**Kick-off: household robot vacuum and mop with service station**

Our customer is a large appliance manufacturer that sells under its own name and renews our contract every year. Its buyers want homes with hard floors and rugs kept clean with almost no daily work. We need a floor robot that vacuums and mops by itself, and a freestanding station that charges it, empties its dust, refills its water, and washes and dries whatever it mops with.

Volume is 100,000 sets a year. Motors, bearings and fasteners must be catalogue sizes, so that a source can change between contract years.

**Station**
- At most 460 mm wide, 550 mm high and 530 mm deep, everything included.
- Holds 3 L of clean water, 1.5 L of dirty water and 2 L of dust.
- Nothing that the user lifts out weighs more than 7 kg full.
- 220 V mains, 990 W rated input. It takes the customer's cord set with an IEC C17 connector.
- Class II, to IEC 60335-1 and its part for vacuum cleaners. A leak or spill must not reach live parts.

**Robot**
- Passes under furniture 110 mm off the floor.
- Turns on the spot in a gap of 420 mm, parts that bend freely aside.
- Crosses door sills of 18 mm.
- Vacuums rugs with a 7 mm pile in the same run as it mops, and keeps them dry.
- Runs 30 minutes with everything at full power.

Robot and dry station together weigh at most 14 kg.

We have our own moulding shop, toolroom, decoration, assembly and test lines. Regular suppliers cover sheet metal, die casting, machining, gears, springs, wire, rubber, textiles, packaging, glass and electronics.

**Design reasoning**

**What the brief turns into**

- Sill: a wheel must climb 18 mm with, at worst, half of a 4 kg robot on it, 20 N.
- Dust suction: I take 20 kPa when the hose is blocked. On a bag chamber of 240 × 142 mm that is 680 N on its door.
- Water: 3 L and 1.5 L, plus margin and the tank itself, must stay under 7 kg.

**1. Where the robot parks**

Putting the whole robot under the tower needs 348 mm for the robot, 87 mm behind it for pumps and hoses, and a 223 mm ramp: 658 mm against 530. So only its rear half enters. The tower is 265 mm deep and the front half stays on the ramp, which rises at 6.5° to a 28 mm sill.

Everything that the station serves therefore sits at the tail: mops, dust outlet, filling valve and charge contacts. The robot reverses in. A small tail roller, 1.5 mm off the floor, leads it up and keeps the raised mops off the ramp.

**2. Seeing over a low body**

The lid is 84 mm high. A turning laser range finder in a turret brings the total to 100 mm. A camera alone would save 16 mm, but works poorly in the dark under beds. The camera stays in front for obstacles.

**3. Mops that can wash themselves**

A dragged cloth needs a moving scrubber in the station. Two spinning pads scrub themselves on fixed studs in the wash tray. They are 136 mm across on axes 138 mm apart, and reach 16 mm past the rear skirt, to wipe along a wall when the robot swings its tail toward it.

A spring presses each pad down with 3 N. The studs lift the pad 7 mm, which raises this to 4.3 N. With 1.5 N of wet pad on top, and a friction of 0.8 at 42 mm, the mean radius of the studs under the cloth, that takes 0.19 N m. A 9 W motor at 7,200 rpm gives 12 mN m; times 40 at about 50% worm efficiency, that is 0.24 N m at 180 rpm. A brass worm and an acetal wheel fit beside the flat motor. Spur gears would stack higher.

**4. Dry rugs**

Raising the whole tail on the wheels would mean lifting most of the robot's 40 N. Raising each spindle takes 6 N: 4.5 N of spring and the wet pad. A cam with 4.5 mm throw needs 0.03 N m against the gear motor's 0.07, and lifts the pad 8 mm.

Two steel slugs of 0.15 kg in the nose keep the caster down when the pads are wet and raised. That is dead weight, which I accept.

**5. Wheels and sills**

The bumper's lower strip is bevelled up to 20.6 mm, and two skids lead the edge under the caster. Each 70 mm wheel has a 5,300 rpm motor and three 12:48 spur stages, 64:1, which gives 0.30 m/s. At an 18 mm edge the lever is √(35² − 17²) = 31 mm, so 20 N asks for 0.61 N m against a peak of 0.7.

Torque is enough, but grip is doubtful: smooth rubber would need a friction of 31/17 = 1.8. The tread has 2.2 mm deep grooves to hook the edge, and the robot takes it with a run-up.

The wheel arms drop 30 mm. A 12.5 N spring on a 31 mm lever gives 6 N at the tyre, 63 mm from the pivot, with the arm up; at full drop it is about 2 N.

**6. Dust, twice**

The roller hangs in a floating frame whose own weight lies on the blades. It sinks 2.5° or rises 9°. A 12 W motor and a 4:1 toothed belt turn it at 1,500 rpm. A rubber bellows joins the frame to the bin, and a 60 W fan draws through a pleated filter.

The bin has about 0.2 L in front of its filter, so it must be emptied often. A flap opens by air into a sealed duct, and an 800 W motor pulls the dust through a 32 mm hose into a 2.5 L bag. The bag door has ribs 14.5 mm deep every 24 mm. Under 20 kPa they see about 10 MPa and sag under 1 mm.

**7. One tank, two waters**

Two tanks would each be lighter, but need two lids, latches, handles and trips. One tank of 344 × 140 mm with a full-height wall holds 3.3 L clean and 1.8 L dirty, up to its side spouts. With about 1 kg of plastic it weighs 6 kg.

The handle turns in the tank's lid, so the lid's latch takes 84/148 of the 60 N, or 34 N, on two barbs that engage by less than 1 mm. No such snap should hold 6 kg above someone's feet: the handle must pull on the tank itself, not on its lid. This need is missed. The handle's pins must reach the tank through the lid and its seal, and still let the lid open; how is to be worked out, and the model doesn't have it. That is the first thing to drop-test.

**8. Water above mains**

A tank that lifts out at the top stands above the electrics. So its two sockets open into a closed shaft that leads leaks past the deck. Under the deck, a splash wall parts the pumps from the mains dryer. The valve under the clean side is shut without power, and dirty water enters its room from the top of a pipe, so it cannot run back.

The tray's outlet leaves about 6 mL behind, which the dryer must deal with.

**9. Energy**

The pack is 14.4 V × 5.2 Ah = 75 Wh. The fan takes 60 W, the water pump 1.5 W and electronics about 7 W. The brushed motors are rated 41 W; at 60% efficiency they draw 68 W. 75/137 h is 33 minutes.

**10. Bought parts**

Bearings are 684, 688, 6802 and 6804. Brushed motors are of standard frame sizes. Thread-forming screws come in 2.2, 2.9 and 3.5 mm. Pumps, fan, valves, battery, computer, sensors and optics are bought.

**Cables and hoses**

Bundles run from the front board over the roller and round the bin. Wheel and roller leads have slack at their pivots. The lidar's leads have a loop, so they plug in while the shell is held up. A pair of coils and an optical link serve the turning head, so it needs no slip ring. Water runs in silicone hoses of 2.5 and 5 mm bore, stretched over spigots.

**Making**

- Shells, frames, ducts and tanks: injection moulded, mostly with 2 to 3 mm walls and 0.5° draft, 4° where mould halves shut against each other. ABS in general, flame-retardant for the station's base, bay lining, deck, bulkhead and walls, PC-ABS where knocked, clear PC for the bin, glass-filled nylon for wheel cases and roller frame.
- Gears: moulded, nylon at the ends of each spur train and acetal between; the middle stage runs acetal on acetal. The worm wheel's teeth are hobbed.
- Worms and spindles: turned from bar. Wheel axles: cold headed. Counterweights: sintered.
- Contacts and bumper springs: stamped strip.
- Roller core, sleeve and squeegee: extruded and cut, so their sections are constant.
- Seals and pads: die cut. Tyres, stoppers and bellows: moulded rubber.

**Assembly**

1. Build wheel, roller and lidar modules aside.
2. Fit sensors, caster, side-brush and mop gears to the chassis.
3. Lower in the wheels, press their rods, hook the springs.
4. Add roller, fan, ducts, water tank, contacts, camera and board; plug in.
5. Screw lidar, computer, key board and counterweights into the shell, plug them in and close it with ten screws from below, then add bumper, battery, bottom cover, brushes, pads and bin.
6. In the station, fit the bay to the base, then pumps, dryer, deck and electrics, walls, bulkhead, hose shaft, detergent hose in its outer tube, tank well, lid and rear cover.

The user removes bin, pads, roller, tray, bag and tank without tools.

**Check against the brief**

- Station size: met, 411 × 495 × 474 mm over side badge and rear screw heads.
- Clean water, dirty water, dust: met, 3.3, 1.8 and 2.5 L.
- Heaviest lift: 6 kg at these fillings, but the clean side takes 4.1 L when brimful. That makes 6.9 kg, too near 7 while the plastic is only estimated, so 7 kg isn't shown yet. The clean side needs an overflow or a fill mark at 3.3 L, which the model lacks; a safe hold on it is missed until the handle pulls on the tank; handle and latch to be tested.
- 990 W: 800 + 120 + 65 = 985 W by ratings. With the supply at 90% efficiency it is 992 W, a miss if all run at full rating at once. Suction and dryer have separate relays, so the station's control must never run them together. To be programmed, then measured.
- Cord: met, C18 inlet.
- Class II and leaks: arranged for, to be tested. The weak spot is the detergent bottle's hose, which passes above the relay unit outside the shaft, where a leak would drip on live parts. So it runs in an outer tube of hard silicone rubber, of 8 mm bore. From 305 mm up at the shaft to 291 mm at the bottle's niche, this falls 14 mm, and it drains into the niche, in front of the bulkhead. The bay's lining touches the dryer, so it is of the base's flame-retardant grade, where plain ABS could feed a fire; it has yet to pass the glow-wire test.
- Height: met, 100 mm.
- Turning gap: met, 378 mm over the rubber arms of the side brushes.
- Sill of 18 mm: to be tested; grip is the weak point. If the grooves don't hook the edge, the tyres need deeper ones or the wheels a larger diameter.
- Rugs of 7 mm: 8 mm of lift on a hard base; tyres sinking into pile to be tested. If the pads touch, the lift cams need more throw.
- 30 minutes: 33 estimated with a new pack, to be tested. Aged to 80% of its capacity it gives 26, so the customer must say whether the 30 apply then too; if so, the pack needs cells of higher capacity.
- Mass: 12.5 kg estimated, to be weighed.
- Catalogue sizes: met for motors, bearings and fasteners; the knurled shafts of the wheel and brush motors are an option to order.
- 100,000 a year: met in the choice of processes; line rate to be tested.

design.py (build123d, millimetres) builds the pieces and their assembly, and ends with product, the parts list, where each made piece names the folder of its shop programs. Its other words: bodies: what moves as one, the first standing still; joins: how the copies of a body hold; joints: a tree, each at 0 in the pose drawn; stops: copies that meet at the end of a range; couples: gears, screws, belts and cables; followers: pushed along until they touch; springs: their two ends; cables: drawn only; order: each copy with the way it comes from, and how far; show: about six seconds of the product at work; bends: pressed aside as the other moves; yearly: how many are made in a year; spec: the ratings, loads, sizes and flows of such a product; drives: what moves each axis. Part 1 of 6:

FILE: design.py
"""Robot vacuum and mop with its service station.

The robot's pieces are drawn about its centre on the floor, facing -y; its own left is +x.
The station's pieces are drawn about the middle of its front panel, on the floor.
"""
from math import acos, asin, atan2, cos, degrees, dist, pi, radians, sin, tan

from build123d import *


# ---- moulding and fasteners
DRAFT, SHUT_OFF = 0.5, 4  # of walls, and of faces with a window that the mould's halves shut in
WALL, THIN, PANEL = 2.5, 2, 3
SNUG, PRESS, TIGHT = 0.02, 0.05, 0.09  # interference in plastics: of pins, of small gears, and of larger parts
GLUE_GAP, STRETCH = 0.1, 0.975  # play of a glued seat; rubber is made this much under size
LAND, RIB, FLUTE = 2.8, 1.4, 0.5  # longest wall without draft; width and height of crush ribs
PILOT = {2.2: 1.75, 2.9: 2.3, 3.5: 2.8}  # thread-forming screws
CLEAR = {2.2: 2.5, 2.9: 3.2, 3.5: 3.9}
BOSS = {2.2: 4.8, 2.9: 6.4, 3.5: 7.6}
PILOT_DEPTH = {2.2: 8.4, 2.9: 8.6, 3.5: 11.6}
MAGNET_D, MAGNET_H, SLEEVE_T, SLEEVE_H = 6, 3, 2, 9
MAGNET_SEAT = MAGNET_D + GLUE_GAP
SIDES = (1, -1)

# ---- robot: skin
ROBOT_Y = -392  # where it stands ahead of the station
BODY_R, SHELL_R, LID_R = 175, 172, 161
STRIP_Z, BUMPER_Z, BUMPER_TOP, LID_TOP, TURRET_TOP = 17, 23.5, 81, 84, 100
BUMPER_END, SHELL_START, BUMPER_TRAVEL = 10, 15, 4
STRIP_LIP_R, STRIP_KNEE, STRIP_EDGE_Z = 162, (171.3, 18.2), 20.6  # the bevel under the strip takes a sill of 20
BUMPER_SCREW_R, BUMPER_SCREW_ANGLES = 170.8, (28, 58, 86)
GUIDE_PEG, GUIDE_PEG_D = (162, -34), 4
WINDOW_W, WINDOW_H, WINDOW_Z = 130, 35, 49.5
RECESS_X, RECESS_H, RECESS_Y = (24, 43), 29, -164
CAMERA_W, CAMERA_H, CAMERA_Y = 38, 23, (-170.5, -155)
LENS_PITCH, LENS_D, LENS_Z = 12, 6, 46
SIDE_WINDOW, SIDE_WINDOW_SIZE = (-46, 48), (42, 18)
TURRET, TURRET_R, TURRET_RIM_Z = (0, -58), 39, 94
TURRET_POST_R, TURRET_POST_ANGLE = 35.6, 25
TURRET_COLLAR_R, TURRET_FIN_ANGLE = (36.2, 39.4), 45
LID_FIELD = (-60, 60, -118, 40)  # faint seam round the turret
VENT_Y, VENT_Z, VENT_PITCH, VENT_D = 21, 32, 4.5, 2.2
LID_MAGNETS = ((120, -30), (-120, -30), (0, 150))
LID_PEGS = ((70, 120), (-70, 120))

# ---- robot: chassis
COVER_Z, FLOOR_Z, FLOOR_TOP, DECK_Z, DECK_TOP = 12, 20, 22.5, 75.5, 77.5
CHASSIS_FRONT_R, CHASSIS_REAR_R = 171, 169
TOWERS, TOWER_TOP = ((107, -81), (98, 4), (152, 53), (89, 135), (22, 158)), 62
COVER_SCREWS = ((42, -112), (90, -63))
BATTERY_SIZE, BATTERY_Y, BATTERY_ROOF = (134, 37, 37), -81, 51.3
BATTERY_SOCKET, BATTERY_SOCKET_SIZE = (52, -72), (16, 8, 7)
CHIN_R, SKID_X, SKID_Z, SKID_TOE, SKID_KNEE_Y = 139, 29, 5.5, (-147.5, 18.6), -130.5
CLIFF_SIZE, CLIFF_SENSORS = (16, 8, 12), ((42, -132, 90), (126, -86, 0))  # x, y, turn
CARPET_SENSOR, CARPET_D, SPEAKER, SPEAKER_D = (-86, -82), 16, (86, -82), 23
FLAG_X, SLOT_SENSOR_Y, SLOT_SENSOR_Z = 27, -153, 44
LEAF_X, LEAF_Z, LEAF_T, LEAF_SCREW = (33, 83), (40, 48), 0.6, (37, 44)
WEIGHT, WEIGHT_D, WEIGHT_BORE, WEIGHT_H = (103, -108), 32, 8.6, 30  # keep the caster down when the pads are wet and lifted
CAMERA_SCREW, CAMERA_SEAT = (11, -148), 51
WALL_SENSOR, WALL_SENSOR_Z = (-158.5, -41), 38
DROP_SWITCH, DROP_SWITCH_Z, PLUNGER = (102.5, -48), 31, 2.4
SLOT_SENSOR_EAR, WALL_SENSOR_EAR, DROP_SWITCH_EAR, SOCKET_EAR, EAR_T = 6.2, 11.2, 9.6, 11.5, 1.5  # from the middle of each to its screw
BOARD_X, BOARD_Y, BOARD_Z, BOARD_T = 78, (-141, -93), 57, 1.6
BOARD_SCREWS = ((50, -115), (30, -136))
KEY_BOARD, KEY_BOARD_SIZE, KEY_BOARD_Z, KEY_SCREW_X = (0, -135), (66, 20), 70.4, 28
KEY_X, KEY_PLUG_X, SWITCH_H = 9, -19, 5
COMPUTER, COMPUTER_SIZE, COMPUTER_HOLES, COMPUTER_Z = (-55, -107.5), (30, 65), (23, 58), 68.4  # the Pi Zero outline
MAIN_PLUGS = {  # the edge that a socket stands at, and where along it
    "battery": ("rear", 58), "roller": ("rear", 43), "left mop": ("rear", 32.5), "charge": ("rear", 22), "left lift": ("rear", 10), "lidar": ("rear", -4), "fan": ("rear", -22),
    "pump": ("rear", -38), "right mop": ("rear", -47.5), "right lift": ("rear", -59.5),
    "keys": ("front", KEY_PLUG_X), "computer": ("front", -3), "left front": ("front", 54), "right front": ("front", -54),
    **{f"{hand} {use}": (edge, y) for hand, edge in (("left", "+x"), ("right", "-x")) for use, y in (("wheel", -103.5), ("flank", -120.5), ("brush", -131.5))},
    "thermistor": ("front", 41),
}
CONTACT_ANGLE, CONTACT_R, CONTACT_Z, CONTACT_SIZE, CONTACT_T, CONTACT_FOOT, CONTACT_HEEL = 15.5, 168, 53.5, (12, 13), 0.6, 6, 4.5
VALVE_Y, VALVE_Z, VALVE_D, VALVE_POST_Y, VALVE_BARB = (152, 168.5), 46, 9, (160, 164), (155, 57.5)
VALVE_SCREW, VALVE_POST_TOP = (10, 162.8), 48.5
NOZZLE = (28, 78)
SMALL_HOSE, SMALL_BARB, LARGE_HOSE, LARGE_BARB, BARB_L = 4, 3, 7, 5.6, 7  # silicone hoses 2.5 x 4 and 5 x 7, and the spigots that they stretch over

# ---- drive wheels; points are (y, z)
WHEEL_D, TYRE_X, RIM_D = 70, (111, 129), 58
AXLE, ARM_PIVOT, ARM_SWING, ARM_LEAN = (0, WHEEL_D / 2), (-63, 31), 28, 19.5
WHEEL_MODULE, PINION_TEETH, WHEEL_TEETH, SHIFT = 0.7, 12, 48, 0.3
CASE_X, CASE_LID_X = 130.5, 146.8
WHEEL_GEAR_X, WHEEL_GEAR_FACES = (133, 137.2, 141.4), (3.2, 5.8)
WHEEL_PIN_END, WHEEL_PIN_LENGTHS = 149.3, (22, 18)
CASE_SCREWS = ((-52, 30), (-3.4, 57), (21, 28))
ARM_PEG, ARM_PEG_D, SPRING_X, SPRING_POST_Y, WHEEL_SPRING_D = (-50, 62), 6, 157.4, 30, 6.8
WHEEL_SPRING_WIRE, WHEEL_SPRING_COILS, WHEEL_SPRING_FREE, SPRING_POST_D = 0.8, 37, 47, 4.4  # 12.5 N, which is 6 N at the tyre: less than the wheel carries, on the floor and in the dock
WELL_X, WELL_Y, WELL_TOP = (109, 151.5), (-66, 37), 68
ROD_D, ROD_X, PIN_D, BUSH_X = 4, (124, 154), 2, (122, 132)
MOTOR_SCREW_PITCH, MOTOR_SHAFT_D = 17, 2
AXLE_STEPS = ((9.4, 0), (6, 2.2), (5.4, 30.4), (4, 35.4), (0, 37.8))  # diameter, and where it starts
AXLE_FLATS = (8, 4.6)  # hexagons of the head and of the gear's seat

# ---- side brushes
BRUSH, BRUSH_REACH, BRUSH_ANGLE, BRUSH_TRAIN_ANGLE = (100, -105), 82, 35, 215
BRUSH_MODULE, BRUSH_TEETH = 0.5, 44
BRUSH_GEAR_Z, BRUSH_GEAR_FACES, BRUSH_COVER_Z = (23, 26.2, 29.4), (2.2, 3.8), 34.4
BRUSH_BUSH_Z, BRUSH_PIN_Z = (14.9, 30.4), 21.2
BRUSH_COVER_SCREW, BRUSH_HUB_Z, BRUSH_ARM, BRUSH_HEX = (14, 17.5), (6, 13.5), 44, 5.5

# ---- caster and tail roller
CASTER, CASTER_TRAIL, CASTER_WHEEL_D, CASTER_WHEEL_W = (0, -128), 8, 24, 22
CASTER_ROOF, CASTER_STEM_D, CASTER_STEM_TOP = 38, 7, 48.3
TAIL, TAIL_D, TAIL_W, TAIL_PIN_L = (140, 10.5), 18, 8, 14  # 1.5 off the floor; it leads the tail up the ramp with the pads clear

# ---- roller; points are (y, z)
ROLLER, ROLLER_D, ROLLER_HALF, ROLLER_HEX, CORE_HEX = (-14, 20), 40, 82.5, 6.8, 14
FRAME_X, FRAME_Z, FRAME_PIVOT, FRAME_SWING, TRUNNION_D = (83, 85.5), 7, (24, 32), 9, 5
FRAME_DROP, FRAME_LUG_Y, ROLLER_BAY_Y = 2.5, -58, -51.5  # the frame's weight lies on the roller's blades; it can sink this far before its lugs land
ROLLER_MOTOR_PITCH, ROLLER_SHAFT_D = 16, 2.3  # face of an RS-385 motor
HOOD_R, ROLLER_MOTOR, ROLLER_PLATE_R = 21.5, (-44, 47), 14.5
BELT_PITCH, PULLEY_TEETH, MOTOR_PULLEY_TEETH, BELT_X = 1.5, 48, 12, (88.8, 93.8)
THROAT_X, THROAT_Z, THROAT_END = 35, (30, 45), 14
LATCH_X, LATCH_W, LEDGE_Z, GUARD_Y = 55, 12, 14, (-40, 12)
MOUTH_Y, GUARD_NOSE, LATCH_BAR, LATCH_TAB_Y, LATCH_TAB_RISE = (-30.5, 4.2), (-48, 11), 36, 24, 4.5
SADDLE_X = (86, 92)

# ---- bin, fan and water
BIN_X, BIN_Y, BIN_TOP = 80, (22, 70), 76
OUTLET_X, OUTLET_Z = 27, (58, 70)
BIN_HOOK_X, BIN_HOOK_W, BIN_HOOK_Z, BIN_GRIP_X, BIN_GRIP_Z = 55, 10, 67, (8, 32), 63
INLET_FLAP_SIZE, INLET_FLAP_T, MUFFLER_SIZE = (74, 22), 0.5, (30, 17, 5)
FILTER_SIZE, FILTER_Y, BIN_SEAL_T = (110, 12, 49), 58, 3.5
FLAP_HINGE, FLAP_Y, FLAP_DROP, FLAP_SWING = (82.6, 61), (37.3, 56.7), 30, 53
FLAP_SPRING_D, FLAP_SPRING_WIRE, FLAP_SPRING_W, FLAP_SPRING_LEG = 3.4, 0.3, 2.4, 9
COLLAR_X, COLLAR_W, COLLAR_Z = 85.6, 3.4, (30.7, 71)  # the bin's collar round the flap
EMPTYING_PORT, EMPTYING_WAY, EMPTYING_SEAL_T = (124, 146, 30, 71.5), 54, 3  # the duct's floor runs level from the flap out through the skirt
EMPTYING_LAND_R, EMPTYING_LAND_ANGLE, EMPTYING_HALF = 167.6, 36.3, 18.3  # the flat inside the skirt that the duct seals on, and half its mouth
EMPTYING_SCREWS, EMPTYING_LUG_Z = ((107, 104), (137, 61.5)), 34
FAN, FAN_D, FAN_Z, FAN_INLET_D, FAN_SCREW = (0, 110), 60, (25, 52.5), 34, (22, 143)
DUCT_Z, DUCT_Y = (55, 73), 72.1
ROBOT_TANK = ((-115, 43), (-143, 43), (-143, 78), (-116, 115), (-96, 115), (-96, 69), (-115, 69))
ROBOT_TANK_TOP, ROBOT_TANK_SCREWS, ROBOT_TANK_BARBS = 60, ((-150, 69), (-103, 122)), ((-135, 54), (-106, 106))
PUMP, PUMP_D, OVERFLOW = (-100, 54), 20, (-128, 74)
ELBOW_SEAT_Z, ELBOW_STEM_D, ELBOW_D, ELBOW_TURNS, BARB_Z = 64.5, 4, 5.4, (0, 35), 67.5

# ---- mops
MOP, PAD_D, PAD_T, MOP_LIFT, SPINDLE_HEX = (69, 98), 136, 4, 8, 6
WORM_MODULE, WORM_TEETH, WORM_PITCH_D, WORM_LENGTH = 0.8, 40, 9, 14
WORM_BEARING, WORM_SHOULDER, WORM_BORE = (4, 9, 4), (5.4, 10.5), 14  # 684 bearings; the shoulder's diameter and its distance from the middle
SPINDLE_GUIDE_TOP = 55
MOP_MOTOR_SIZE, MOP_MOTOR_Y, MOP_SHAFT_D = (24.2, 18.3, 33), 115.5, 2.3
MOP_COVER_SCREWS = ((84, 80), (40, 81), (68, 146))
SPINDLE_Z, SPINDLE_THREAD, SPINDLE_HOLE, CLIP_Z = (7, 59.5), 6, 8.5, 13
MOP_SPRING_D, MOP_SPRING_WIRE, MOP_SPRING_COILS, MOP_SPRING_FREE, MOP_SPRING_TOP = 9, 0.55, 7.5, 33, 29.5  # 3 N on the floor, 4.3 N on the wash tray
CAM_D, CAM_Z, CAM_Y, LIFT_MOTOR_Y, CLAMP_PITCH = 15, 55.5, (107, 111), (114, 138), 21
MOP_FLOAT = 1  # the cam drops this far clear, so that the spring presses the pad on the floor
LIFT_SENSOR, LIFT_SENSOR_Z = (84, 109), 48

# ---- lidar
LIDAR_BASE_Z, LIDAR_BEARING_Z, LIDAR_PLATE_Z, LIDAR_R = 62, 66, 75, 30
LIDAR_MOTOR, LIDAR_BELT_Z, LIDAR_BELT_T, LIDAR_PULLEY_R = (-42, 20), 70, 1.5, (26, 4)
LIDAR_SCREW_R, LIDAR_SCREW_ANGLES, ROTOR_SCREW_R = 39, (-10, 60, 105, 205), 21.5
RECEIVER, RECEIVER_SIZE = (0, -14.4), (16, 7.4, 3)

# ---- station: skin
HALF, DEPTH, HEIGHT, FRONT_R, REAR_R = 205, 265, 495, 30, 20
SEAM_Y, JAMB_Y, PANEL_Z, WALL_TOP, RIM_TOP, LID_Z = 30, 32, 135, 484, 486.7, 487
MOUTH_HALF, SILL_Z = 180, 28
RAMP_Y, RAMP_R, TRACK_X, TRACK_Y, TRACK_PITCH = -205, 40, (108, 182), (-188, -32), 7
DIP_Y, DIP_Z, CASTER_LANDING = (-22, 14), 18, (-135, 9.4)  # each wheel seats on the two edges of its dip
TAIL_LANE = ((-20, 20.3), (-4, 21.5))  # never more than 3.5 under the tracks, so that the tail roller keeps the pads off them
OVAL, OVAL_SIZE = (113, 39), (82, 33)
HINGE, KNUCKLE_X, LID_SWING, LID_LIP_X = (257, 482.3), (76, 92), 100, 150
KNUCKLE_R, HINGE_CHEEK, HINGE_PIN_D, HINGE_PIN_L = 4.2, 5, 3, 26
TANK_HALF, TANK_Y, TANK_Z, TANK_LID_TOP, TANK_LID_DRAFT = 172, (90, 230), (314.5, 463), 487, 7
TANK_LEDGE, TANK_LEDGE_TOP = 2.8, 469.5
TANK_HINGE, TANK_KNUCKLES, TANK_KNUCKLE_D, TANK_PIN_D = (83, TANK_Z[1]), (86, 101, 121, 136), 8, 4  # the middle knuckle is the tank's
SCOOP_HALF, SCOOP_Y, SCOOP_Z, SCOOP_R = 55.4, 180, 473, 14
HANDLE_X, HANDLE_BAR_Y, HANDLE_PIVOT, HANDLE_R = (49, 55), 108, (167, 480.2), 6.8
HANDLE_PIN_L, TANK_LATCH_HALF, TANK_LATCH_Z, TANK_CATCH = 10, 55, 438, (15, 45, 444, 451)
TANK_WELL = (-188, 188, 18, 243)
TANK_VALVES, TANK_VALVE_D, TANK_VALVE_H = ((98, 203), (98, 160)), 14, 10  # waste and clean water
DIVIDER_Y, STANDPIPE_TOP, TANK_FORK_X = 178, 452, 100  # 3.3 L of clean water in front of the wall, 1.8 L of waste behind
TANK_SEAL_T, TANK_SEAL_GAP, SPOUTS, SPOUT_D = 3, 2, ((135, 448), (196, 448)), 20
FULL_SENSOR, EMPTY_SENSOR, SENSOR_BAY_Y, LEVEL_SENSOR_SIZE = (-120, 428), (-100, 155), 230.6, (20, 12, 6)

# ---- station: bay
BAY = ((MOUTH_HALF, JAMB_Y + WALL), (MOUTH_HALF, 100), (165, 135), (62, 178))  # half of its plan
BAY_FLOOR, BAY_ROOF, LINER_LUG_Z = 11.7, 132, (30, 33)
DOCK_AXLE, DOCK_TILT = (-7.8, 55.4), 4.9  # where the docked robot's axle lies, and how far its nose is down
GUIDE_ROLLER, GUIDE_ROLLER_D, GUIDE_ROLLER_Z = (169.5, 62), 20, (50.3, 67.7)  # they steer the robot in, and stand 1.3 clear once its wheels have seated
TRAY_TOP, TRAY_Y, TRAY_WALL, RIM_END_X, RIM_PEAK = 29.5, 20, 2.3, 46.2, (152, 44.5)
TRAY_EAR, TRAY_EAR_R, TRAY_TAB = (90, 32), 6, (-64, 154)
BOWL, BOWL_Z, BOWL_R, BOWL_COVE, BOWL_REACH = (52, 70), 21.2, 1050, 5, 135  # the lowest point of a bowl, and the radius of its floor
LANE_HALF, LANE_TOP = 29, 27
WEDGE, WEDGE_DRAFT = ((58, 80, 4), (72, 80, 4), (146, 152), (47, 190), (47, 164, 4), (75, 155, 5)), 3
STUD_RIBS = (((80, 94), (120, 133), 12, 2.6), ((76, 102), (102, 146), 8, 4.2))  # ends of a rib; the number and size of its studs
CHANNEL, CHANNEL_W, WEIR_PITCH = ((80, 160.5), (64.5, 92)), 4.2, 4
FIN = ((68, 75.5), (59, 44))
SCRUB_LIFT, STUD_H, SCRUB_RIB_H, WEDGE_NOSE_Y = 7, 1.9, 1, 88  # the studs hold the pads 7 up against their springs
GUTTER, GUTTER_W, GUTTER_END_Z = ((44, 138), (20, 160)), 9, 18  # it falls 2 degrees from the bowl to the sump
SUMP, SUMP_FLOOR, STRAINER_R = (26, 152), 15, 11  # it holds 6 mL up to the top of the outlet
TRAY_FOOT, DRAIN, LEVEL_SENSOR = (120, 53), (0, 18), (-22, 26)
DRAIN_D, DRAIN_TIP, DRAIN_SEAT_D, DRAIN_BARB_Y = 7, 186, 9.6, 193
PORT_X, PORT_Z, HOSE_D = (110, 157), (56, 106), 32
PORT_LIP, PORT_LIP_T, PORT_SQUEEZE = 8, 1.4, 1.5
DOCK_CONTACT, DOCK_CONTACT_SIZE, DOCK_CONTACT_REACH = (45, 95), (14, 12), (15, 29.5)  # block and blades
LINER_STEP = (-83.5, -63, 46, 55)
REFLECTOR_Z, REFLECTOR_SPANS = (44, 124), {1: (2, 50), -1: (25, 110)}  # along the slanted walls
WASH_SCREW, REFILL_Z, WASH_NOZZLE, WASH_DRIP_Y, DRYER_SCREW = (12, 79), 80.7, (53, 50), 169.5, (-76, 88)
WASH_FACE_Y, WASH_FACE_R, WING_SETBACK = 166.5, 175.5, 2  # the block's front follows the docked robot's skirt
WASH_TOWER, WASH_SLOT, WASH_SLOT_Y, WASH_TONGUE = (20.5, 54, 84), (3.7, 4.4, 56.5), 173, (2.4, 58.5, 72)  # half widths and heights
WING_X, WING_Z, WING_POCKET, WING_POCKET_Y = 60, (41, 68.5), (40.5, 46.5, 61.5), 163
APRON_TOP, APRON_TOE, APRON_X = (167.5, 58), (158.5, 43.5), 45.5
NOSE_TIP, NOSE_ROOT, NOSE_FLANK, NOSE_FLANK_R = (149, 42), (166, 48.5), (25.5, 140.5), 24
SHELF_Z, SHELF_X, SHELF_Y, SHELF_BULGE = (31, 34), 44, (145, 158), (16, 31)
SPOUT_Y, NIPPLE_D, STUB_END = 155.5, 4.4, 188.5
AIR_WINDOW, AIR_WINDOW_SIZE, AIR_OUTLET_X = (30.5, 61.5), (15, 9), (23.5, 40)

# ---- station: inside
BASE_Z, STATION_DECK_Z, BULKHEAD_TOP, WELL_FLOOR = (3, 6), 137, 305, 312
DECK_POSTS, LINER_SCREW, RAMP_TONGUE = ((191, 100), (100, 250)), (150, 160), (60, 100, 56)
RAMP_CATCH, RAMP_LUG = (74, 86, 37, 42), (12, 42, 42)
WALL_SCREW_X, BOTTOM_SCREWS_Y, TOP_SCREWS_Y, FRONT_SCREWS_Z = 197.5, (60, 215), (70, 200), (152, 292)
REAR_SCREW_X, REAR_SCREWS_Z = 179, (60, 250, 440)
PANEL_MAGNETS = ((184, 175), (184, 270))
CHAMBER, CHAMBER_Y, NICHE, NICHE_Y = (-75, 165, 152, 294), 135, (-168, -92, 152, 294), 100
DOOR_MAGNETS, DOOR_SWITCH = ((45, 146), (45, 300)), (-27, 300)
DOOR_RIB_PITCH, DOOR_RIB_H, GRILLE_SLOT, GRILLE_BAR = 24, 14.5, 3, 1.8
BAG_INLET_Z, HOSE_BEND_R, HOSE_Y = 240, 30, 228
SUCTION, SUCTION_D, SUCTION_SCREW_R, SUCTION_SCREW_ANGLES = (20, 224), 110, 67, (35, 145, 215, 325)
STATION_PUMPS, STATION_PUMP_D, STATION_BARB_Z = [(-20 + 34 * k, 231) for k in range(4)], 28, 64  # refill, wash, drain, additive
DRYER, DRYER_SIZE = (-102, 208.5), (76, 56, 100)
AIR_DUCT_X, AIR_DUCT_Z, AIR_DUCT_DEPTH, AIR_DUCT_LUG, DUCT_SEAL_T = (-62, 50), (54.5, 75.5), 18, 1.6, 2.8
# All that carries mains lies to the left of the splash wall or above the deck; all water joints lie to its right, under the deck or in the shaft.
SPLASH_WALL_X, SPLASH_WALL_TOP, SHAFT, SHAFT_NOTCH, DRYER_LEAD = -60, 112, (83, 113, 144, 219), (181, 305), (-125, 252)
WATER_VALVE_D, WATER_VALVE_Z = 20, (268, 308)
SUPPLY, SUPPLY_SIZE, RELAYS, RELAYS_SIZE = (-168, 195), (52, 90, 30), (-140, 121), (34, 60, 25)
STATION_BOARD, STATION_BOARD_SIZE, UNIT_Z = (-92, 192), (76, 90), 149
STATION_PLUGS = {"supply": ("-x", 20), "relays": ("front", 0), "contacts": ("+x", -25), "level": ("+x", -10), "pumps": ("+x", 15),
                 "door": ("front", -12), "waste": ("rear", -12), "clean": ("rear", 6)}
INLET, INLET_SIZE, INLET_SCREW_PITCH = (-135, 215), (27.5, 47), 40
BOTTLE, BOTTLE_SIZE = (-130, 68), (64, 50, 104)
OUTER_TUBE, OUTER_TUBE_BEND = (8, 11), 30  # bore and outside; it goes round the additive's hose above the electrics
OUTER_TUBE_WAY = [(SHAFT[0] + 4, *SHAFT_NOTCH), (60, *SHAFT_NOTCH), (-110, 146, 295), (BOTTLE[0], 121, NICHE[3] - 3.2), (BOTTLE[0], NICHE_Y + WALL, NICHE[3] - 3.2)]


# ================================================================ sketches and features
def pair(*points):
    """Each point and its mirror image in x."""
    return [(s * p[0], *p[1:]) for p in points for s in SIDES]


def polar(radius, angle, centre=(0, 0)):
    return centre[0] + radius * cos(radians(angle)), centre[1] + radius * sin(radians(angle))


def swung(point, pivot, angle):
    return polar(dist(point, pivot), degrees(atan2(point[1] - pivot[1], point[0] - pivot[0])) + angle, pivot)


def lean(height, slope=DRAFT):
    return height * tan(radians(slope))


def rect(x0, x1, y0, y1, radius=0):
    with BuildSketch(mode=Mode.PRIVATE) as sketch:
        with Locations(((x0 + x1) / 2, (y0 + y1) / 2)):
            if radius:
                RectangleRounded(abs(x1 - x0), abs(y1 - y0), radius)
            else:
                Rectangle(abs(x1 - x0), abs(y1 - y0))
    return sketch.sketch


def rect_at(centre, width, height, radius=0):
    return rect(centre[0] - width / 2, centre[0] + width / 2, centre[1] - height / 2, centre[1] + height / 2, radius)


def discs(diameter, *centres):
    with BuildSketch(mode=Mode.PRIVATE) as sketch:
        with Locations(*(centres or [(0, 0)])):
            Circle(diameter / 2)
    return sketch.sketch


def oval(centre, length, width, turn=0):
    with BuildSketch(mode=Mode.PRIVATE) as sketch:
        with Locations(centre):
            SlotOverall(length, width, rotation=turn)
    return sketch.sketch


def hexagon(flats):
    with BuildSketch(mode=Mode.PRIVATE) as sketch:
        RegularPolygon(flats / 2, 6, major_radius=False)
    return sketch.sketch


def poly(*corners):
    """A polygon; a third number rounds that corner."""
    points = [c[:2] for c in corners]
    area = sum(a[0] * b[1] - b[0] * a[1] for a, b in zip(points, points[1:] + points[:1]))
    with BuildSketch(mode=Mode.PRIVATE) as sketch:
        Polygon(*(points if area > 0 else points[::-1]), align=None)
        for x, y, radius in (c for c in corners if len(c) > 2 and c[2]):
            fillet(sketch.vertices().sort_by_distance((x, y, 0))[0], radius)
    return sketch.sketch


def symmetric(*corners):
    """A polygon from its half on +x."""
    return poly(*corners, *[(-c[0], *c[1:]) for c in reversed(corners) if c[0]])


def hull(*circles):
    """The band round circles (centre, radius), listed counterclockwise."""
    ways = [degrees(atan2(q[1] - p[1], q[0] - p[0]) - acos((a - b) / dist(p, q)))
            for (p, a), (q, b) in zip(circles, circles[1:] + circles[:1])]
    with BuildSketch(mode=Mode.PRIVATE) as sketch:
        with BuildLine():
            for k, (centre, radius) in enumerate(circles):
                after, after_radius = circles[(k + 1) % len(circles)]
                CenterArc(centre, radius, ways[k - 1], (ways[k] - ways[k - 1]) % 360)
                Line(polar(radius, ways[k], centre), polar(after_radius, ways[k], after))
        make_face()
    return sketch.sketch


def row(start, end, count):
    return [tuple(a + (b - a) * k / (count - 1) for a, b in zip(start, end)) for k in range(count)]


def band(radius, *points):
    """Plan of a strip along the points."""
    first, *rest = (hull((a, radius), (b, radius)) for a, b in zip(points, points[1:]))
    return first + rest if rest else first


def grown(profile, by):
    with BuildSketch(mode=Mode.PRIVATE) as sketch:
        add(profile)
        offset(amount=by, kind=Kind.INTERSECTION)
    return sketch.sketch


def fence(profile, wall):
    """A wall round the profile."""
    return grown(profile, wall) - profile


def both(*profiles):
    """Each profile and its mirror image in x."""
    return [q for p in profiles for q in (p, p.mirror(Plane.YZ))]


def teeth(module, count, shift=0.0, backlash=0.12, phase=0.0):
    """An involute spur gear, 20 degrees; a tooth points along +x, turned by phase pitches."""
    pitch_r, pressure = module * count / 2, radians(20)
    base_r, tip_r, root_r = pitch_r * cos(pressure), pitch_r + module * (1 + shift), pitch_r - module * (1.25 - shift)
    half = (module * (pi / 2 + 2 * shift * tan(pressure)) - backlash / 2) / (2 * pitch_r) + tan(pressure) - pressure
    start_r = max(base_r, root_r)
    flank = [(r, degrees(half - tan(acos(base_r / r)) + acos(base_r / r))) for r in (start_r, (start_r + tip_r) / 2, tip_r)]
    edges, step = [], 360 / count
    for k in range(count):
        rise, fall = ([polar(r, (k + phase) * step + s * a) for r, a in flank] for s in (-1, 1))
        foot = [polar(root_r, (k + phase) * step + a) for a in (flank[0][1], step - flank[0][1])] if root_r < base_r else []
        gap = [fall[0], *foot, polar(start_r, (k + 1 + phase) * step - flank[0][1])]
        edges += [Edge.make_three_point_arc(*rise), Edge.make_line(rise[2], fall[2]), Edge.make_three_point_arc(*fall[::-1])]
        edges += [Edge.make_line(a, b) for a, b in zip(gap, gap[1:])]
    return Face(Wire(edges))


def drawn(profiles, start, end, axis="Z", slope=DRAFT):
    """Profiles extruded along an axis, narrowing by the draft. They are drawn in (y, z), (x, z) or (x, y)."""
    way = Vector(*(float(axis == name) for name in "XYZ"))
    plane = Plane(way * start, x_dir=(0, 1, 0) if axis == "X" else (1, 0, 0), z_dir=-way if axis == "Y" else way)
    way, solids = way * (1 if end > start else -1), []
    for face in (f for p in (profiles if isinstance(profiles, list) else [profiles]) for f in p.faces()):
        solid = extrude(plane * face, abs(end - start), dir=way, mode=Mode.PRIVATE).solid()
        if slope:
            walls = [f for f in solid.faces() if abs(f.normal_at().dot(way)) < 0.5]
            solid = solid.draft(walls, Plane(plane.origin, z_dir=way), slope)
        solids.append(solid)
    return solids


def pad(profiles, start, end, axis="Z", slope=DRAFT):
    add(drawn(profiles, start, end, axis, slope))


def pocket(profiles, mouth, floor, axis="Z", slope=DRAFT):
    add(drawn(profiles, mouth, floor, axis, slope), mode=Mode.SUBTRACT)


def plate(profiles, start, end, axis="Z"):
    pad(profiles, start, end, axis, 0)


def pierce(profiles, start, end, axis="Z"):
    pocket(profiles, start, end, axis, 0)


def trim(profile, start, end, axis="Z", slope=DRAFT):
    add(drawn(profile, start, end, axis, slope), mode=Mode.INTERSECT)


def rounded(profile, start, end, radius, axis="Z", slope=DRAFT):
    """A drawn solid with its far edges rounded."""
    solid = drawn(profile, start, end, axis, slope)[0]
    return solid.fillet(radius, solid.faces().sort_by(getattr(Axis, axis))[-1 if end > start else 0].edges())


def holes(diameter, centres, start, end, axis="Z"):
    pierce(discs(diameter, *centres), start, end, axis)


def crush_ribs(diameter):
    return [Rot(0, 0, 60 * k + 30) * rect(diameter / 2 - 1, diameter / 2 + 1, -RIB / 2, RIB / 2) for k in range(6)]


def seats(diameter, centres, mouth, floor, axis="Z"):
    """Press seats: a drafted bore with six straight crush ribs, and a lead-in."""
    flutes = discs(diameter + 2 * FLUTE) - crush_ribs(diameter)
    pocket([Pos(*centre) * flutes for centre in centres], mouth, floor, axis, 1)
    holes(diameter, centres, mouth, floor, axis)
    pocket(discs(diameter + 0.6, *centres), mouth, mouth + (0.5 if floor > mouth else -0.5), axis, 40)


def pump_seats(diameter, centres, floor):
    """Cups that grip the pumps' rubber sleeves."""
    bore = (diameter + 2 * SLEEVE_T) * STRETCH + 0.3
    pad(discs(bore + 2 * THIN, *centres), floor, floor + SLEEVE_H, slope=1)
    pocket(discs(bore, *centres), floor + SLEEVE_H, floor, slope=1)


def turn(*corners, at=(0, 0), mode=Mode.ADD):
    """A profile (radius, z) revolved about an upright axis."""
    revolve(Pos(*at) * (Plane.XZ * poly(*corners)).face(), Axis((*at, 0), (0, 0, 1)), mode=mode)


def bosses(centres, root, top, screw, axis="Z", core=None):
    """Screw bosses with a pilot and its lead-in; tall ones are cored from the face at core."""
    way = 1 if top > root else -1
    pad(discs(BOSS[screw] + 2 * lean(abs(top - root), 0.6), *centres), root, top, axis, 0.6)
    add(drawn(discs(PILOT[screw] + 0.08, *centres), top, top - way * PILOT_DEPTH[screw], axis, 0.7)
        + drawn(discs(PILOT[screw] + 0.8, *centres), top, top - way * 0.5, axis, 45), mode=Mode.SUBTRACT)
    if core is not None:
        pocket(discs(BOSS[screw] - 3 + 2 * lean(abs(top - root)), *centres), core, top - way * (PILOT_DEPTH[screw] + 1.5), axis)


def peg(play=0.0):
    """A sensor's peg; its flat points the sensor."""
    return discs(3 + play) - rect(-3, 3, 1 + play / 2, 3)


def peg_seats(spots, top, play=0.1):
    pierce([Pos(*spot) * peg(play) for spot in spots], top, top - 5.3)
    pocket(discs(4, *spots), top, top - 0.4, slope=45)


def seat(point, way, x_dir=None):
    """Puts a piece's origin at the point, with its z along the way."""
    return Location(Plane(point, x_dir=x_dir, z_dir=way))


UP, DOWN, AHEAD, BEHIND = (0, 0, 1), (0, 0, -1), (0, -1, 0), (0, 1, 0)

# ================================================================ sizes that follow
BUMPER_SCREWS = pair(*[polar(BUMPER_SCREW_R, angle - 90) for angle in BUMPER_SCREW_ANGLES])
LEAF_Y = BUMPER_SCREWS[0][1] + BOSS[2.2] / 2 + 0.1  # the leaf's middle; it is bent 0.4 by the bumper's screw boss
TURRET_POSTS = pair(polar(TURRET_POST_R, TURRET_POST_ANGLE, TURRET))
CONTACT_SCREWS = pair(polar(CONTACT_R - CONTACT_FOOT, 90 - CONTACT_ANGLE))
WHEEL_STAGE = WHEEL_MODULE * (PINION_TEETH + WHEEL_TEETH) / 2
SECOND_GEAR, FIRST_GEAR, WHEEL_MOTOR = (polar(k * WHEEL_STAGE, 180 - ARM_LEAN, AXLE) for k in (1, 2, 3))
WHEEL_MOTOR_SCREWS = [polar(s * MOTOR_SCREW_PITCH / 2, 90 - ARM_LEAN, WHEEL_MOTOR) for s in SIDES]
ROLLER_MOTOR_SCREWS = [polar(s * ROLLER_MOTOR_PITCH / 2, 45, ROLLER_MOTOR) for s in SIDES]
BRUSH_STAGE = BRUSH_MODULE * (PINION_TEETH + BRUSH_TEETH) / 2
BRUSH_AXES = [polar(k * BRUSH_STAGE, BRUSH_TRAIN_ANGLE, BRUSH) for k in range(4)]  # brush, two gears, motor
BRUSH_SCREWS = [polar(s * BRUSH_COVER_SCREW[1], BRUSH_TRAIN_ANGLE + 90, BRUSH_AXES[1]) for s in SIDES]
WORM_X = MOP[0] - (WORM_MODULE * WORM_TEETH + WORM_PITCH_D) / 2
WORM_Z, MOP_COVER_Z = FLOOR_TOP + MOP_MOTOR_SIZE[1] / 2, FLOOR_TOP + MOP_MOTOR_SIZE[1]
WORM_BEARINGS_Y = [MOP[1] + s * (WORM_SHOULDER[1] + WORM_BEARING[2] / 2) for s in SIDES]
COMPUTER_SCREWS = [(COMPUTER[0] + s * COMPUTER_HOLES[0] / 2, COMPUTER[1] + t * COMPUTER_HOLES[1] / 2) for s in SIDES for t in SIDES]
CLAMP_SCREWS = [(MOP[0] + s * CLAMP_PITCH / 2, sum(LIFT_MOTOR_Y) / 2) for s in SIDES]
PULLEY_R, MOTOR_PULLEY_R = (n * BELT_PITCH / (2 * pi) - 0.2 for n in (PULLEY_TEETH, MOTOR_PULLEY_TEETH))
LIDAR_SCREWS = [polar(LIDAR_SCREW_R, angle) for angle in LIDAR_SCREW_ANGLES]
LIDAR_MOTOR_SCREWS = [polar(s * MOTOR_SCREW_PITCH / 2, 65, LIDAR_MOTOR) for s in SIDES]
SUCTION_SCREWS = [polar(SUCTION_SCREW_R, angle, SUCTION) for angle in SUCTION_SCREW_ANGLES]
PORT = (sum(PORT_X) / 2, sum(PORT_Z) / 2)
BAG_INLET, BAY_REAR = (PORT[0], BAG_INLET_Z), BAY[-1][1]
DOCKED = Pos(0, *DOCK_AXLE) * Rot(DOCK_TILT, 0, 0) * Pos(0, 0, -AXLE[1])
CAM_THROW = (MOP_LIFT + MOP_FLOAT) / 2
CAM_TOUCH = degrees(acos(1 - MOP_FLOAT / CAM_THROW))
INLET_SCREWS = [(INLET[0] + s * INLET_SCREW_PITCH / 2, INLET[1]) for s in SIDES]
SLANT = degrees(atan2(BAY[3][1] - BAY[2][1], BAY[2][0] - BAY[3][0]))  # of the bay's rear corners
STATION_BOARD_SCREWS = [(s * (STATION_BOARD_SIZE[0] / 2 - 5), t * (STATION_BOARD_SIZE[1] / 2 - 5)) for s in SIDES for t in SIDES]


def shifted(points, by):
    return [(x + by[0], y + by[1]) for x, y in points]


def ears(centre, size, turn_by=0):
    """The two screws of a bought unit with a flange at each end."""
    return [polar(s * (size[1] / 2 + 5), 90 + turn_by, centre) for s in SIDES]


SENSOR_SEATS = ((pair((FLAG_X, SLOT_SENSOR_Y)), SLOT_SENSOR_Z, SLOT_SENSOR_EAR), ([WALL_SENSOR], WALL_SENSOR_Z, WALL_SENSOR_EAR), (pair(DROP_SWITCH), DROP_SWITCH_Z, DROP_SWITCH_EAR))
SOCKET_SCREW, SOCKET_TOP = (BATTERY_SOCKET[0] + SOCKET_EAR, BATTERY_SOCKET[1]), BATTERY_ROOF + BATTERY_SOCKET_SIZE[2]
UNIT_SCREWS = ears(SUPPLY, SUPPLY_SIZE) + ears(RELAYS, RELAYS_SIZE, 90)


# ================================================================ robot: skin
def bumper_cut():
    """All that lies behind the bumper's ends."""
    return poly((BUMPER_END + lean(BUMPER_TOP), 0), (200, 0), (200, 90), (BUMPER_END - lean(90 - BUMPER_TOP), 90))


def make_bumper():
    top_r, inner_r = BODY_R - lean(BUMPER_TOP - BUMPER_Z), BODY_R - WALL
    with BuildPart() as bumper:
        turn((BODY_R, BUMPER_Z), (top_r, BUMPER_TOP, 1.5), (170.5, BUMPER_TOP), (165.5, 79.4), (165.5, DECK_TOP + 0.3),
             (168, DECK_TOP + 0.3), (top_r - WALL, 78.8), (inner_r, BUMPER_Z))
        pierce(bumper_cut(), -200, 200, "X")
        bosses(BUMPER_SCREWS, 79, BUMPER_Z, 2.2)
        pierce(oval((0, WINDOW_Z), WINDOW_W + 0.8, WINDOW_H + 0.8), -150, -180, "Y")
        pierce(oval(SIDE_WINDOW, *SIDE_WINDOW_SIZE), -150, -180, "X")
    return bumper.part


def make_bumper_strip():
    lip_top, edge, heel = FLOOR_Z - 0.3, (BODY_R + 0.7, STRIP_EDGE_Z), (STRIP_LIP_R, STRIP_Z)
    with BuildPart() as strip:
        turn((BODY_R + 0.8, BUMPER_Z - 0.3), edge, (edge[0], STRIP_Z), heel, (STRIP_LIP_R, lip_top),
             (BODY_R - 3.6, lip_top), (BODY_R - 2.2, lip_top + 1.4), (BODY_R - 2.1, BUMPER_Z - 0.3))
        pierce(bumper_cut(), -200, 200, "X")
        plate(both(rect_at(GUIDE_PEG, 12, 24, 3)), STRIP_Z, lip_top)
        pierce(both(oval((GUIDE_PEG[0], GUIDE_PEG[1] - BUMPER_TRAVEL / 2), GUIDE_PEG_D + BUMPER_TRAVEL + 0.1, GUIDE_PEG_D + 0.5, 90)), STRIP_Z, lip_top)
        pad(discs(7, *BUMPER_SCREWS), lip_top, BUMPER_Z)
        turn(heel, STRIP_KNEE, edge, (BODY_R + 2, STRIP_Z), mode=Mode.SUBTRACT)  # steep until the tail roller lands, then shallow
        pocket(discs(4.7, *BUMPER_SCREWS), STRIP_Z, BUMPER_Z - 2.5)
        holes(CLEAR[2.2], BUMPER_SCREWS, STRIP_Z, BUMPER_Z)
    return strip.part


def bumper_face(inset, mode):
    """The bumper's outer face, or one parallel to it."""
    turn((0, BUMPER_Z), (BODY_R - inset, BUMPER_Z), (BODY_R - inset - lean(BUMPER_TOP - BUMPER_Z), BUMPER_TOP), (0, BUMPER_TOP), mode=mode)


def make_front_window():
    recesses = both(rect(*RECESS_X, WINDOW_Z - RECESS_H / 2, WINDOW_Z + RECESS_H / 2, 1.5))
    with BuildPart() as flange:
        plate(oval((0, WINDOW_Z), WINDOW_W + 6, WINDOW_H + 6), -150, -180, "Y")
        bumper_face(WALL, Mode.INTERSECT)
    with BuildPart() as window:
        plate(oval((0, WINDOW_Z), WINDOW_W, WINDOW_H), -150, -180, "Y")
        bumper_face(0, Mode.INTERSECT)
        add(flange.part)
        bumper_face(WALL + 1.2, Mode.SUBTRACT)
        with BuildPart():
            pad([grown(r, 1.8) for r in recesses], -174, RECESS_Y + 1.8, "Y", 3)
            bumper_face(1, Mode.INTERSECT)
        pocket(recesses, -175, RECESS_Y, "Y", 3)
        pad(both(rect_at((FLAG_X, SLOT_SENSOR_Z + 7), 1.6, 5)), RECESS_Y + 1.8, SLOT_SENSOR_Y - 1.2, "Y")  # flags, which cut the beams after 1.2 of travel
        pocket(rect_at((0, WINDOW_Z), CAMERA_W + 1, CAMERA_H + 1, 2.5), -176, -165, "Y")
    return window.part


def make_side_window():
    with BuildPart() as window:
        plate(oval(SIDE_WINDOW, *[v - 0.1 for v in SIDE_WINDOW_SIZE]), -150, -180, "X")
        bumper_face(0, Mode.INTERSECT)
        bumper_face(THIN, Mode.SUBTRACT)
    return window.part

def make_bumper_leaf():
    with BuildPart() as leaf:
        plate(rect(0, LEAF_X[1] - LEAF_X[0], 0, LEAF_Z[1] - LEAF_Z[0], 1), -LEAF_T / 2, LEAF_T / 2)
        holes(CLEAR[2.2], [(LEAF_SCREW[0] - LEAF_X[0], LEAF_SCREW[1] - LEAF_Z[0])], -LEAF_T, LEAF_T)
    return leaf.part


def shell_cut():
    """All that lies ahead of the rear skirt."""
    return poly((SHELL_START + lean(BUMPER_TOP), 0), (-200, 0), (-200, 90), (SHELL_START - lean(90 - BUMPER_TOP), 90))


def vents():
    return discs(VENT_D, *[(VENT_Y + VENT_PITCH * (i + k % 2 / 2), VENT_Z + VENT_PITCH * k) for k in range(9) for i in range(5)])


def rear_openings():
    """Emptying port, charge contacts and refill port."""
    contact_x = polar(CONTACT_R + 2, 90 - CONTACT_ANGLE)[0]
    return [rect(*EMPTYING_PORT, 1.5), *both(rect_at((contact_x, CONTACT_Z + 7.5), 18, 12, 2)), discs(VALVE_D + 2, (0, VALVE_Z))]


def turret_legs(play=0.0):
    """Plan of the cap's front post, and of the fins that stiffen its screw posts."""
    start, end = TURRET_POST_ANGLE - degrees(play / TURRET_R), TURRET_FIN_ANGLE + degrees(play / TURRET_R)
    fin = (discs(2 * (TURRET_R - 0.3 + 8 * play)) - discs(2 * (TURRET_R - 2.9 - 8 * play))) & poly((0, 0), polar(60, start), polar(60, end))
    return [rect_at((0, 2.2 - TURRET_R), 4 + 2 * play, 4 + 16 * play), *both(fin)]


def make_upper_shell():
    top, top_r = BUMPER_TOP + 0.5, SHELL_R - lean(BUMPER_TOP - FLOOR_Z)
    plate_top = swung((ROLLER_MOTOR[0], ROLLER_MOTOR[1]), FRAME_PIVOT, -FRAME_SWING)
    key_screws = pair((KEY_SCREW_X, KEY_BOARD[1]))
    with BuildPart() as shell:
        turn((SHELL_R, FLOOR_Z), (top_r, top, 2.5), (LID_R + 1.3, top), (LID_R + 1.2, DECK_Z), (LID_R + 3.4, DECK_Z),
             (LID_R + 3.5, top - 2.2), (top_r - WALL, top - 2.2), (SHELL_R - WALL, FLOOR_Z))
        pierce(shell_cut(), -200, 200, "X")
        plate((discs(335, (0, BUMPER_TRAVEL)) & rect(-200, 200, -200, SHELL_START - 1)) + discs(2 * LID_R + 4), DECK_Z, DECK_TOP)
        with BuildPart():  # the collar under the turret's slot; its gaps take a knock on the cap off the screws
            pad(discs(2 * TURRET_COLLAR_R[1], TURRET) - discs(2 * TURRET_COLLAR_R[0], TURRET), DECK_TOP, LID_TOP)
            pocket([*[Pos(*TURRET) * leg for leg in turret_legs(0.2)], discs(BOSS[2.2] + 0.8, *TURRET_POSTS)], LID_TOP, DECK_TOP)
        pierce(vents(), 160, 180, "X")
        pierce(vents(), -160, -180, "X")
        with BuildPart():  # the land for the emptying duct's seal
            reach = EMPTYING_HALF + 5
            pad(Rot(0, 0, EMPTYING_LAND_ANGLE) * rect(EMPTYING_LAND_R - lean(top - 1 - FLOOR_Z), BODY_R, -reach, reach), top - 1, EMPTYING_PORT[2] - 4)
            trim(discs(2 * SHELL_R - WALL), FLOOR_Z, top)
        pierce(rear_openings()[0], 78, 130, "Y")
        pierce(rear_openings()[1:], 158, 180, "Y")
        pierce([rect(-BIN_X - 1, BIN_X + 1, BIN_Y[0] - 1, BIN_Y[1] + 1, 4) + rect(BIN_X - 5, BIN_X + 7, FLAP_Y[0] - 5, FLAP_Y[1] + 5)
                + both(rect_at((BIN_HOOK_X, sum(BIN_Y) / 2), BIN_HOOK_W + 6, BIN_Y[1] - BIN_Y[0] + 7, 1)),
                discs(2 * LIDAR_R + 3, TURRET), rect_at(KEY_BOARD, 40, 14, 3), discs(CLEAR[2.2], *TURRET_POSTS),
                discs(4.4, *LID_PEGS), rect_at((0, TURRET[1] - TURRET_R + 2.2), 4.2, 4.2)], DECK_Z, DECK_TOP)
        bosses(pair(*TOWERS), DECK_Z, TOWER_TOP, 2.9)
        bosses(pair(WEIGHT), DECK_Z, DECK_Z - WEIGHT_H + 1.2, 3.5, core=DECK_TOP)
        bosses(shifted(LIDAR_SCREWS, TURRET), DECK_Z, LIDAR_BASE_Z + THIN, 2.9)
        pad(discs(BOSS[2.2], *key_screws), DECK_Z, KEY_BOARD_Z + BOARD_T)
        pad(discs(BOSS[2.2], *COMPUTER_SCREWS), DECK_Z, COMPUTER_Z + BOARD_T)
        holes(PILOT[2.2], key_screws + COMPUTER_SCREWS, COMPUTER_Z, DECK_TOP)
        pad(discs(MAGNET_D + 3.5, *LID_MAGNETS), DECK_Z, DECK_TOP - MAGNET_H - 1.5)
        holes(MAGNET_SEAT, LID_MAGNETS, DECK_TOP, DECK_TOP - MAGNET_H)
        pad(both(rect_at((sum(SADDLE_X) / 2 + 0.5, FRAME_PIVOT[0]), 2.4, 10)), DECK_Z, FRAME_PIVOT[1] + TRUNNION_D / 2 + 0.3)  # keeps the trunnions down
        pad(rect_at((sum(FRAME_X) / 2, plate_top[0]), 6, 2.4), DECK_Z, plate_top[1] + ROLLER_PLATE_R)  # upper stop of the roller frame
    return shell.part


def make_top_lid():
    under = LID_TOP - 2.2
    with BuildPart() as lid:
        turn((0, LID_TOP), (LID_R - 0.1, LID_TOP, 1.5), (LID_R, DECK_TOP), (LID_R - THIN, DECK_TOP), (LID_R - THIN - 0.1, under), (0, under))
        pierce(fence(rect(*LID_FIELD, 45), 1), LID_TOP, LID_TOP - 0.2)
        turn((0, DECK_TOP), (TURRET_R + 1, DECK_TOP), (TURRET_R + 1, LID_TOP - 1.2), (TURRET_R + 2.5, LID_TOP), (0, LID_TOP), at=TURRET, mode=Mode.SUBTRACT)
        pad(fence(discs(2 * TURRET_R + 2, TURRET), 1.6), under, DECK_TOP)
        # a thin field that gives under a finger and presses the keys; ribs, magnet seats and pegs
        pocket(oval(KEY_BOARD, 56, 32), under, under + 1, slope=60)
        pad(discs(3, *pair((KEY_X, KEY_BOARD[1]))), under + 1, KEY_BOARD_Z + BOARD_T + SWITCH_H + 0.15, slope=1)
        pad([*both(rect(100, 101.4, -115, 115), rect(45, 100.5, -30.7, -29.3)), rect(-100.5, 100.5, 84, 85.4)], under, DECK_TOP)
        pad(discs(MAGNET_D + 3, *LID_MAGNETS), under, DECK_TOP)
        holes(MAGNET_SEAT, LID_MAGNETS, DECK_TOP, DECK_TOP + MAGNET_H)
        pad(discs(4, *LID_PEGS), under, DECK_Z)
    return lid.part


def make_turret_cap():
    under = TURRET_TOP - THIN
    with BuildPart() as cap:
        turn((0, TURRET_TOP), (TURRET_R - 0.1, TURRET_TOP, 1.2), (TURRET_R, TURRET_RIM_Z), (TURRET_R - THIN, TURRET_RIM_Z), (TURRET_R - THIN - 0.1, under), (0, under))
        post, *fins = turret_legs()
        pad(post, under, DECK_Z)
        pad(fins, under, DECK_TOP)
        bosses(shifted(TURRET_POSTS, (0, -TURRET[1])), under, DECK_TOP, 2.2)
    return cap.part


def make_counterweight():
    with BuildPart() as weight:
        plate(discs(WEIGHT_D) - discs(WEIGHT_BORE), 0, WEIGHT_H)
    return weight.part


def chin(inset, mode):
    """All that lies inside the bottom cover's slope, which lifts the nose on to a sill."""
    turn((0, COVER_Z + inset), (CHIN_R - inset / 4, COVER_Z + inset), (CHIN_R + 16 - inset / 4, FLOOR_Z + 1 + inset), (0, FLOOR_Z + 1 + inset), mode=mode)


def make_bottom_cover():
    outline = discs(302) & rect(-117, 117, -200, ROLLER_BAY_Y, 8)
    outline -= discs(51, CASTER) + discs(30, *pair(BRUSH))
    screws = pair(*COVER_SCREWS)
    with BuildPart() as cover:
        pad(outline, FLOOR_Z, COVER_Z, slope=2)
        chin(0, Mode.INTERSECT)
        with BuildPart(mode=Mode.SUBTRACT):
            pad((discs(298) & rect(-115, 115, -200, ROLLER_BAY_Y - THIN, 6)) - discs(55, CASTER) - discs(34, *pair(BRUSH)), FLOOR_Z, COVER_Z + THIN, slope=2)
            chin(THIN, Mode.INTERSECT)
        with BuildPart():  # skids lead a sill under the caster's wheel, and on to the nose of the roller guard
            plate(poly((-CHIN_R + 4, COVER_Z + 1), SKID_TOE, (SKID_KNEE_Y, SKID_Z, 4), (ROLLER_BAY_Y - 5, SKID_Z, 3), (ROLLER_BAY_Y - THIN, COVER_Z + 1)), -SKID_X - 2, SKID_X + 2, "X")
            trim(both(rect(SKID_X - 1.1, SKID_X + 1.1, -200, 0)), FLOOR_Z, SKID_Z - 1, slope=1)
        pad(discs(9.5, *screws), COVER_Z + THIN, FLOOR_Z)
        pocket(discs(6.2, *screws), COVER_Z, FLOOR_Z - THIN)
        holes(CLEAR[2.9], screws, COVER_Z, FLOOR_Z)
        pocket(both(rect_at(CLIFF_SENSORS[0], 10, 18, 2)), COVER_Z, FLOOR_Z, slope=SHUT_OFF)
        pierce([discs(CARPET_D, CARPET_SENSOR), *[oval((SPEAKER[0] + 4 * k, SPEAKER[1] + 2), 12, 1.8, 90) for k in range(-2, 2)]], COVER_Z, COVER_Z + THIN)
    return cover.part


# ================================================================ robot: chassis
def brush_case():
    """The room of a side brush's gears, along +x from the brush."""
    return hull(((0, 0), 12.3), ((3 * BRUSH_STAGE, 0), 11.6))


def mop_case():
    """The room of the left mop's worm wheel and worm, the room of its motor, and the block of the worm's bearings."""
    width, _, length = MOP_MOTOR_SIZE
    gears = discs(36, MOP) + rect(WORM_X - 6.5, MOP[0], MOP[1] - WORM_LENGTH / 2 - 1.5, MOP[1] + WORM_LENGTH / 2 + 1.5)
    motor_room = rect(WORM_X - width / 2 - 0.1, WORM_X + width / 2 + 0.1, MOP_MOTOR_Y - 0.1, MOP_MOTOR_Y + length + 0.1)
    return gears, motor_room, rect(WORM_X - 6.8, WORM_X + 6.8, WORM_BEARINGS_Y[1] - 4.2, MOP_MOTOR_Y)


def cliff_pocket(x, y, turn_by, margin):
    length, width, _ = CLIFF_SIZE
    return rect_at((x, y), *[v + 2 * margin for v in ((width, length) if turn_by else (length, width))])
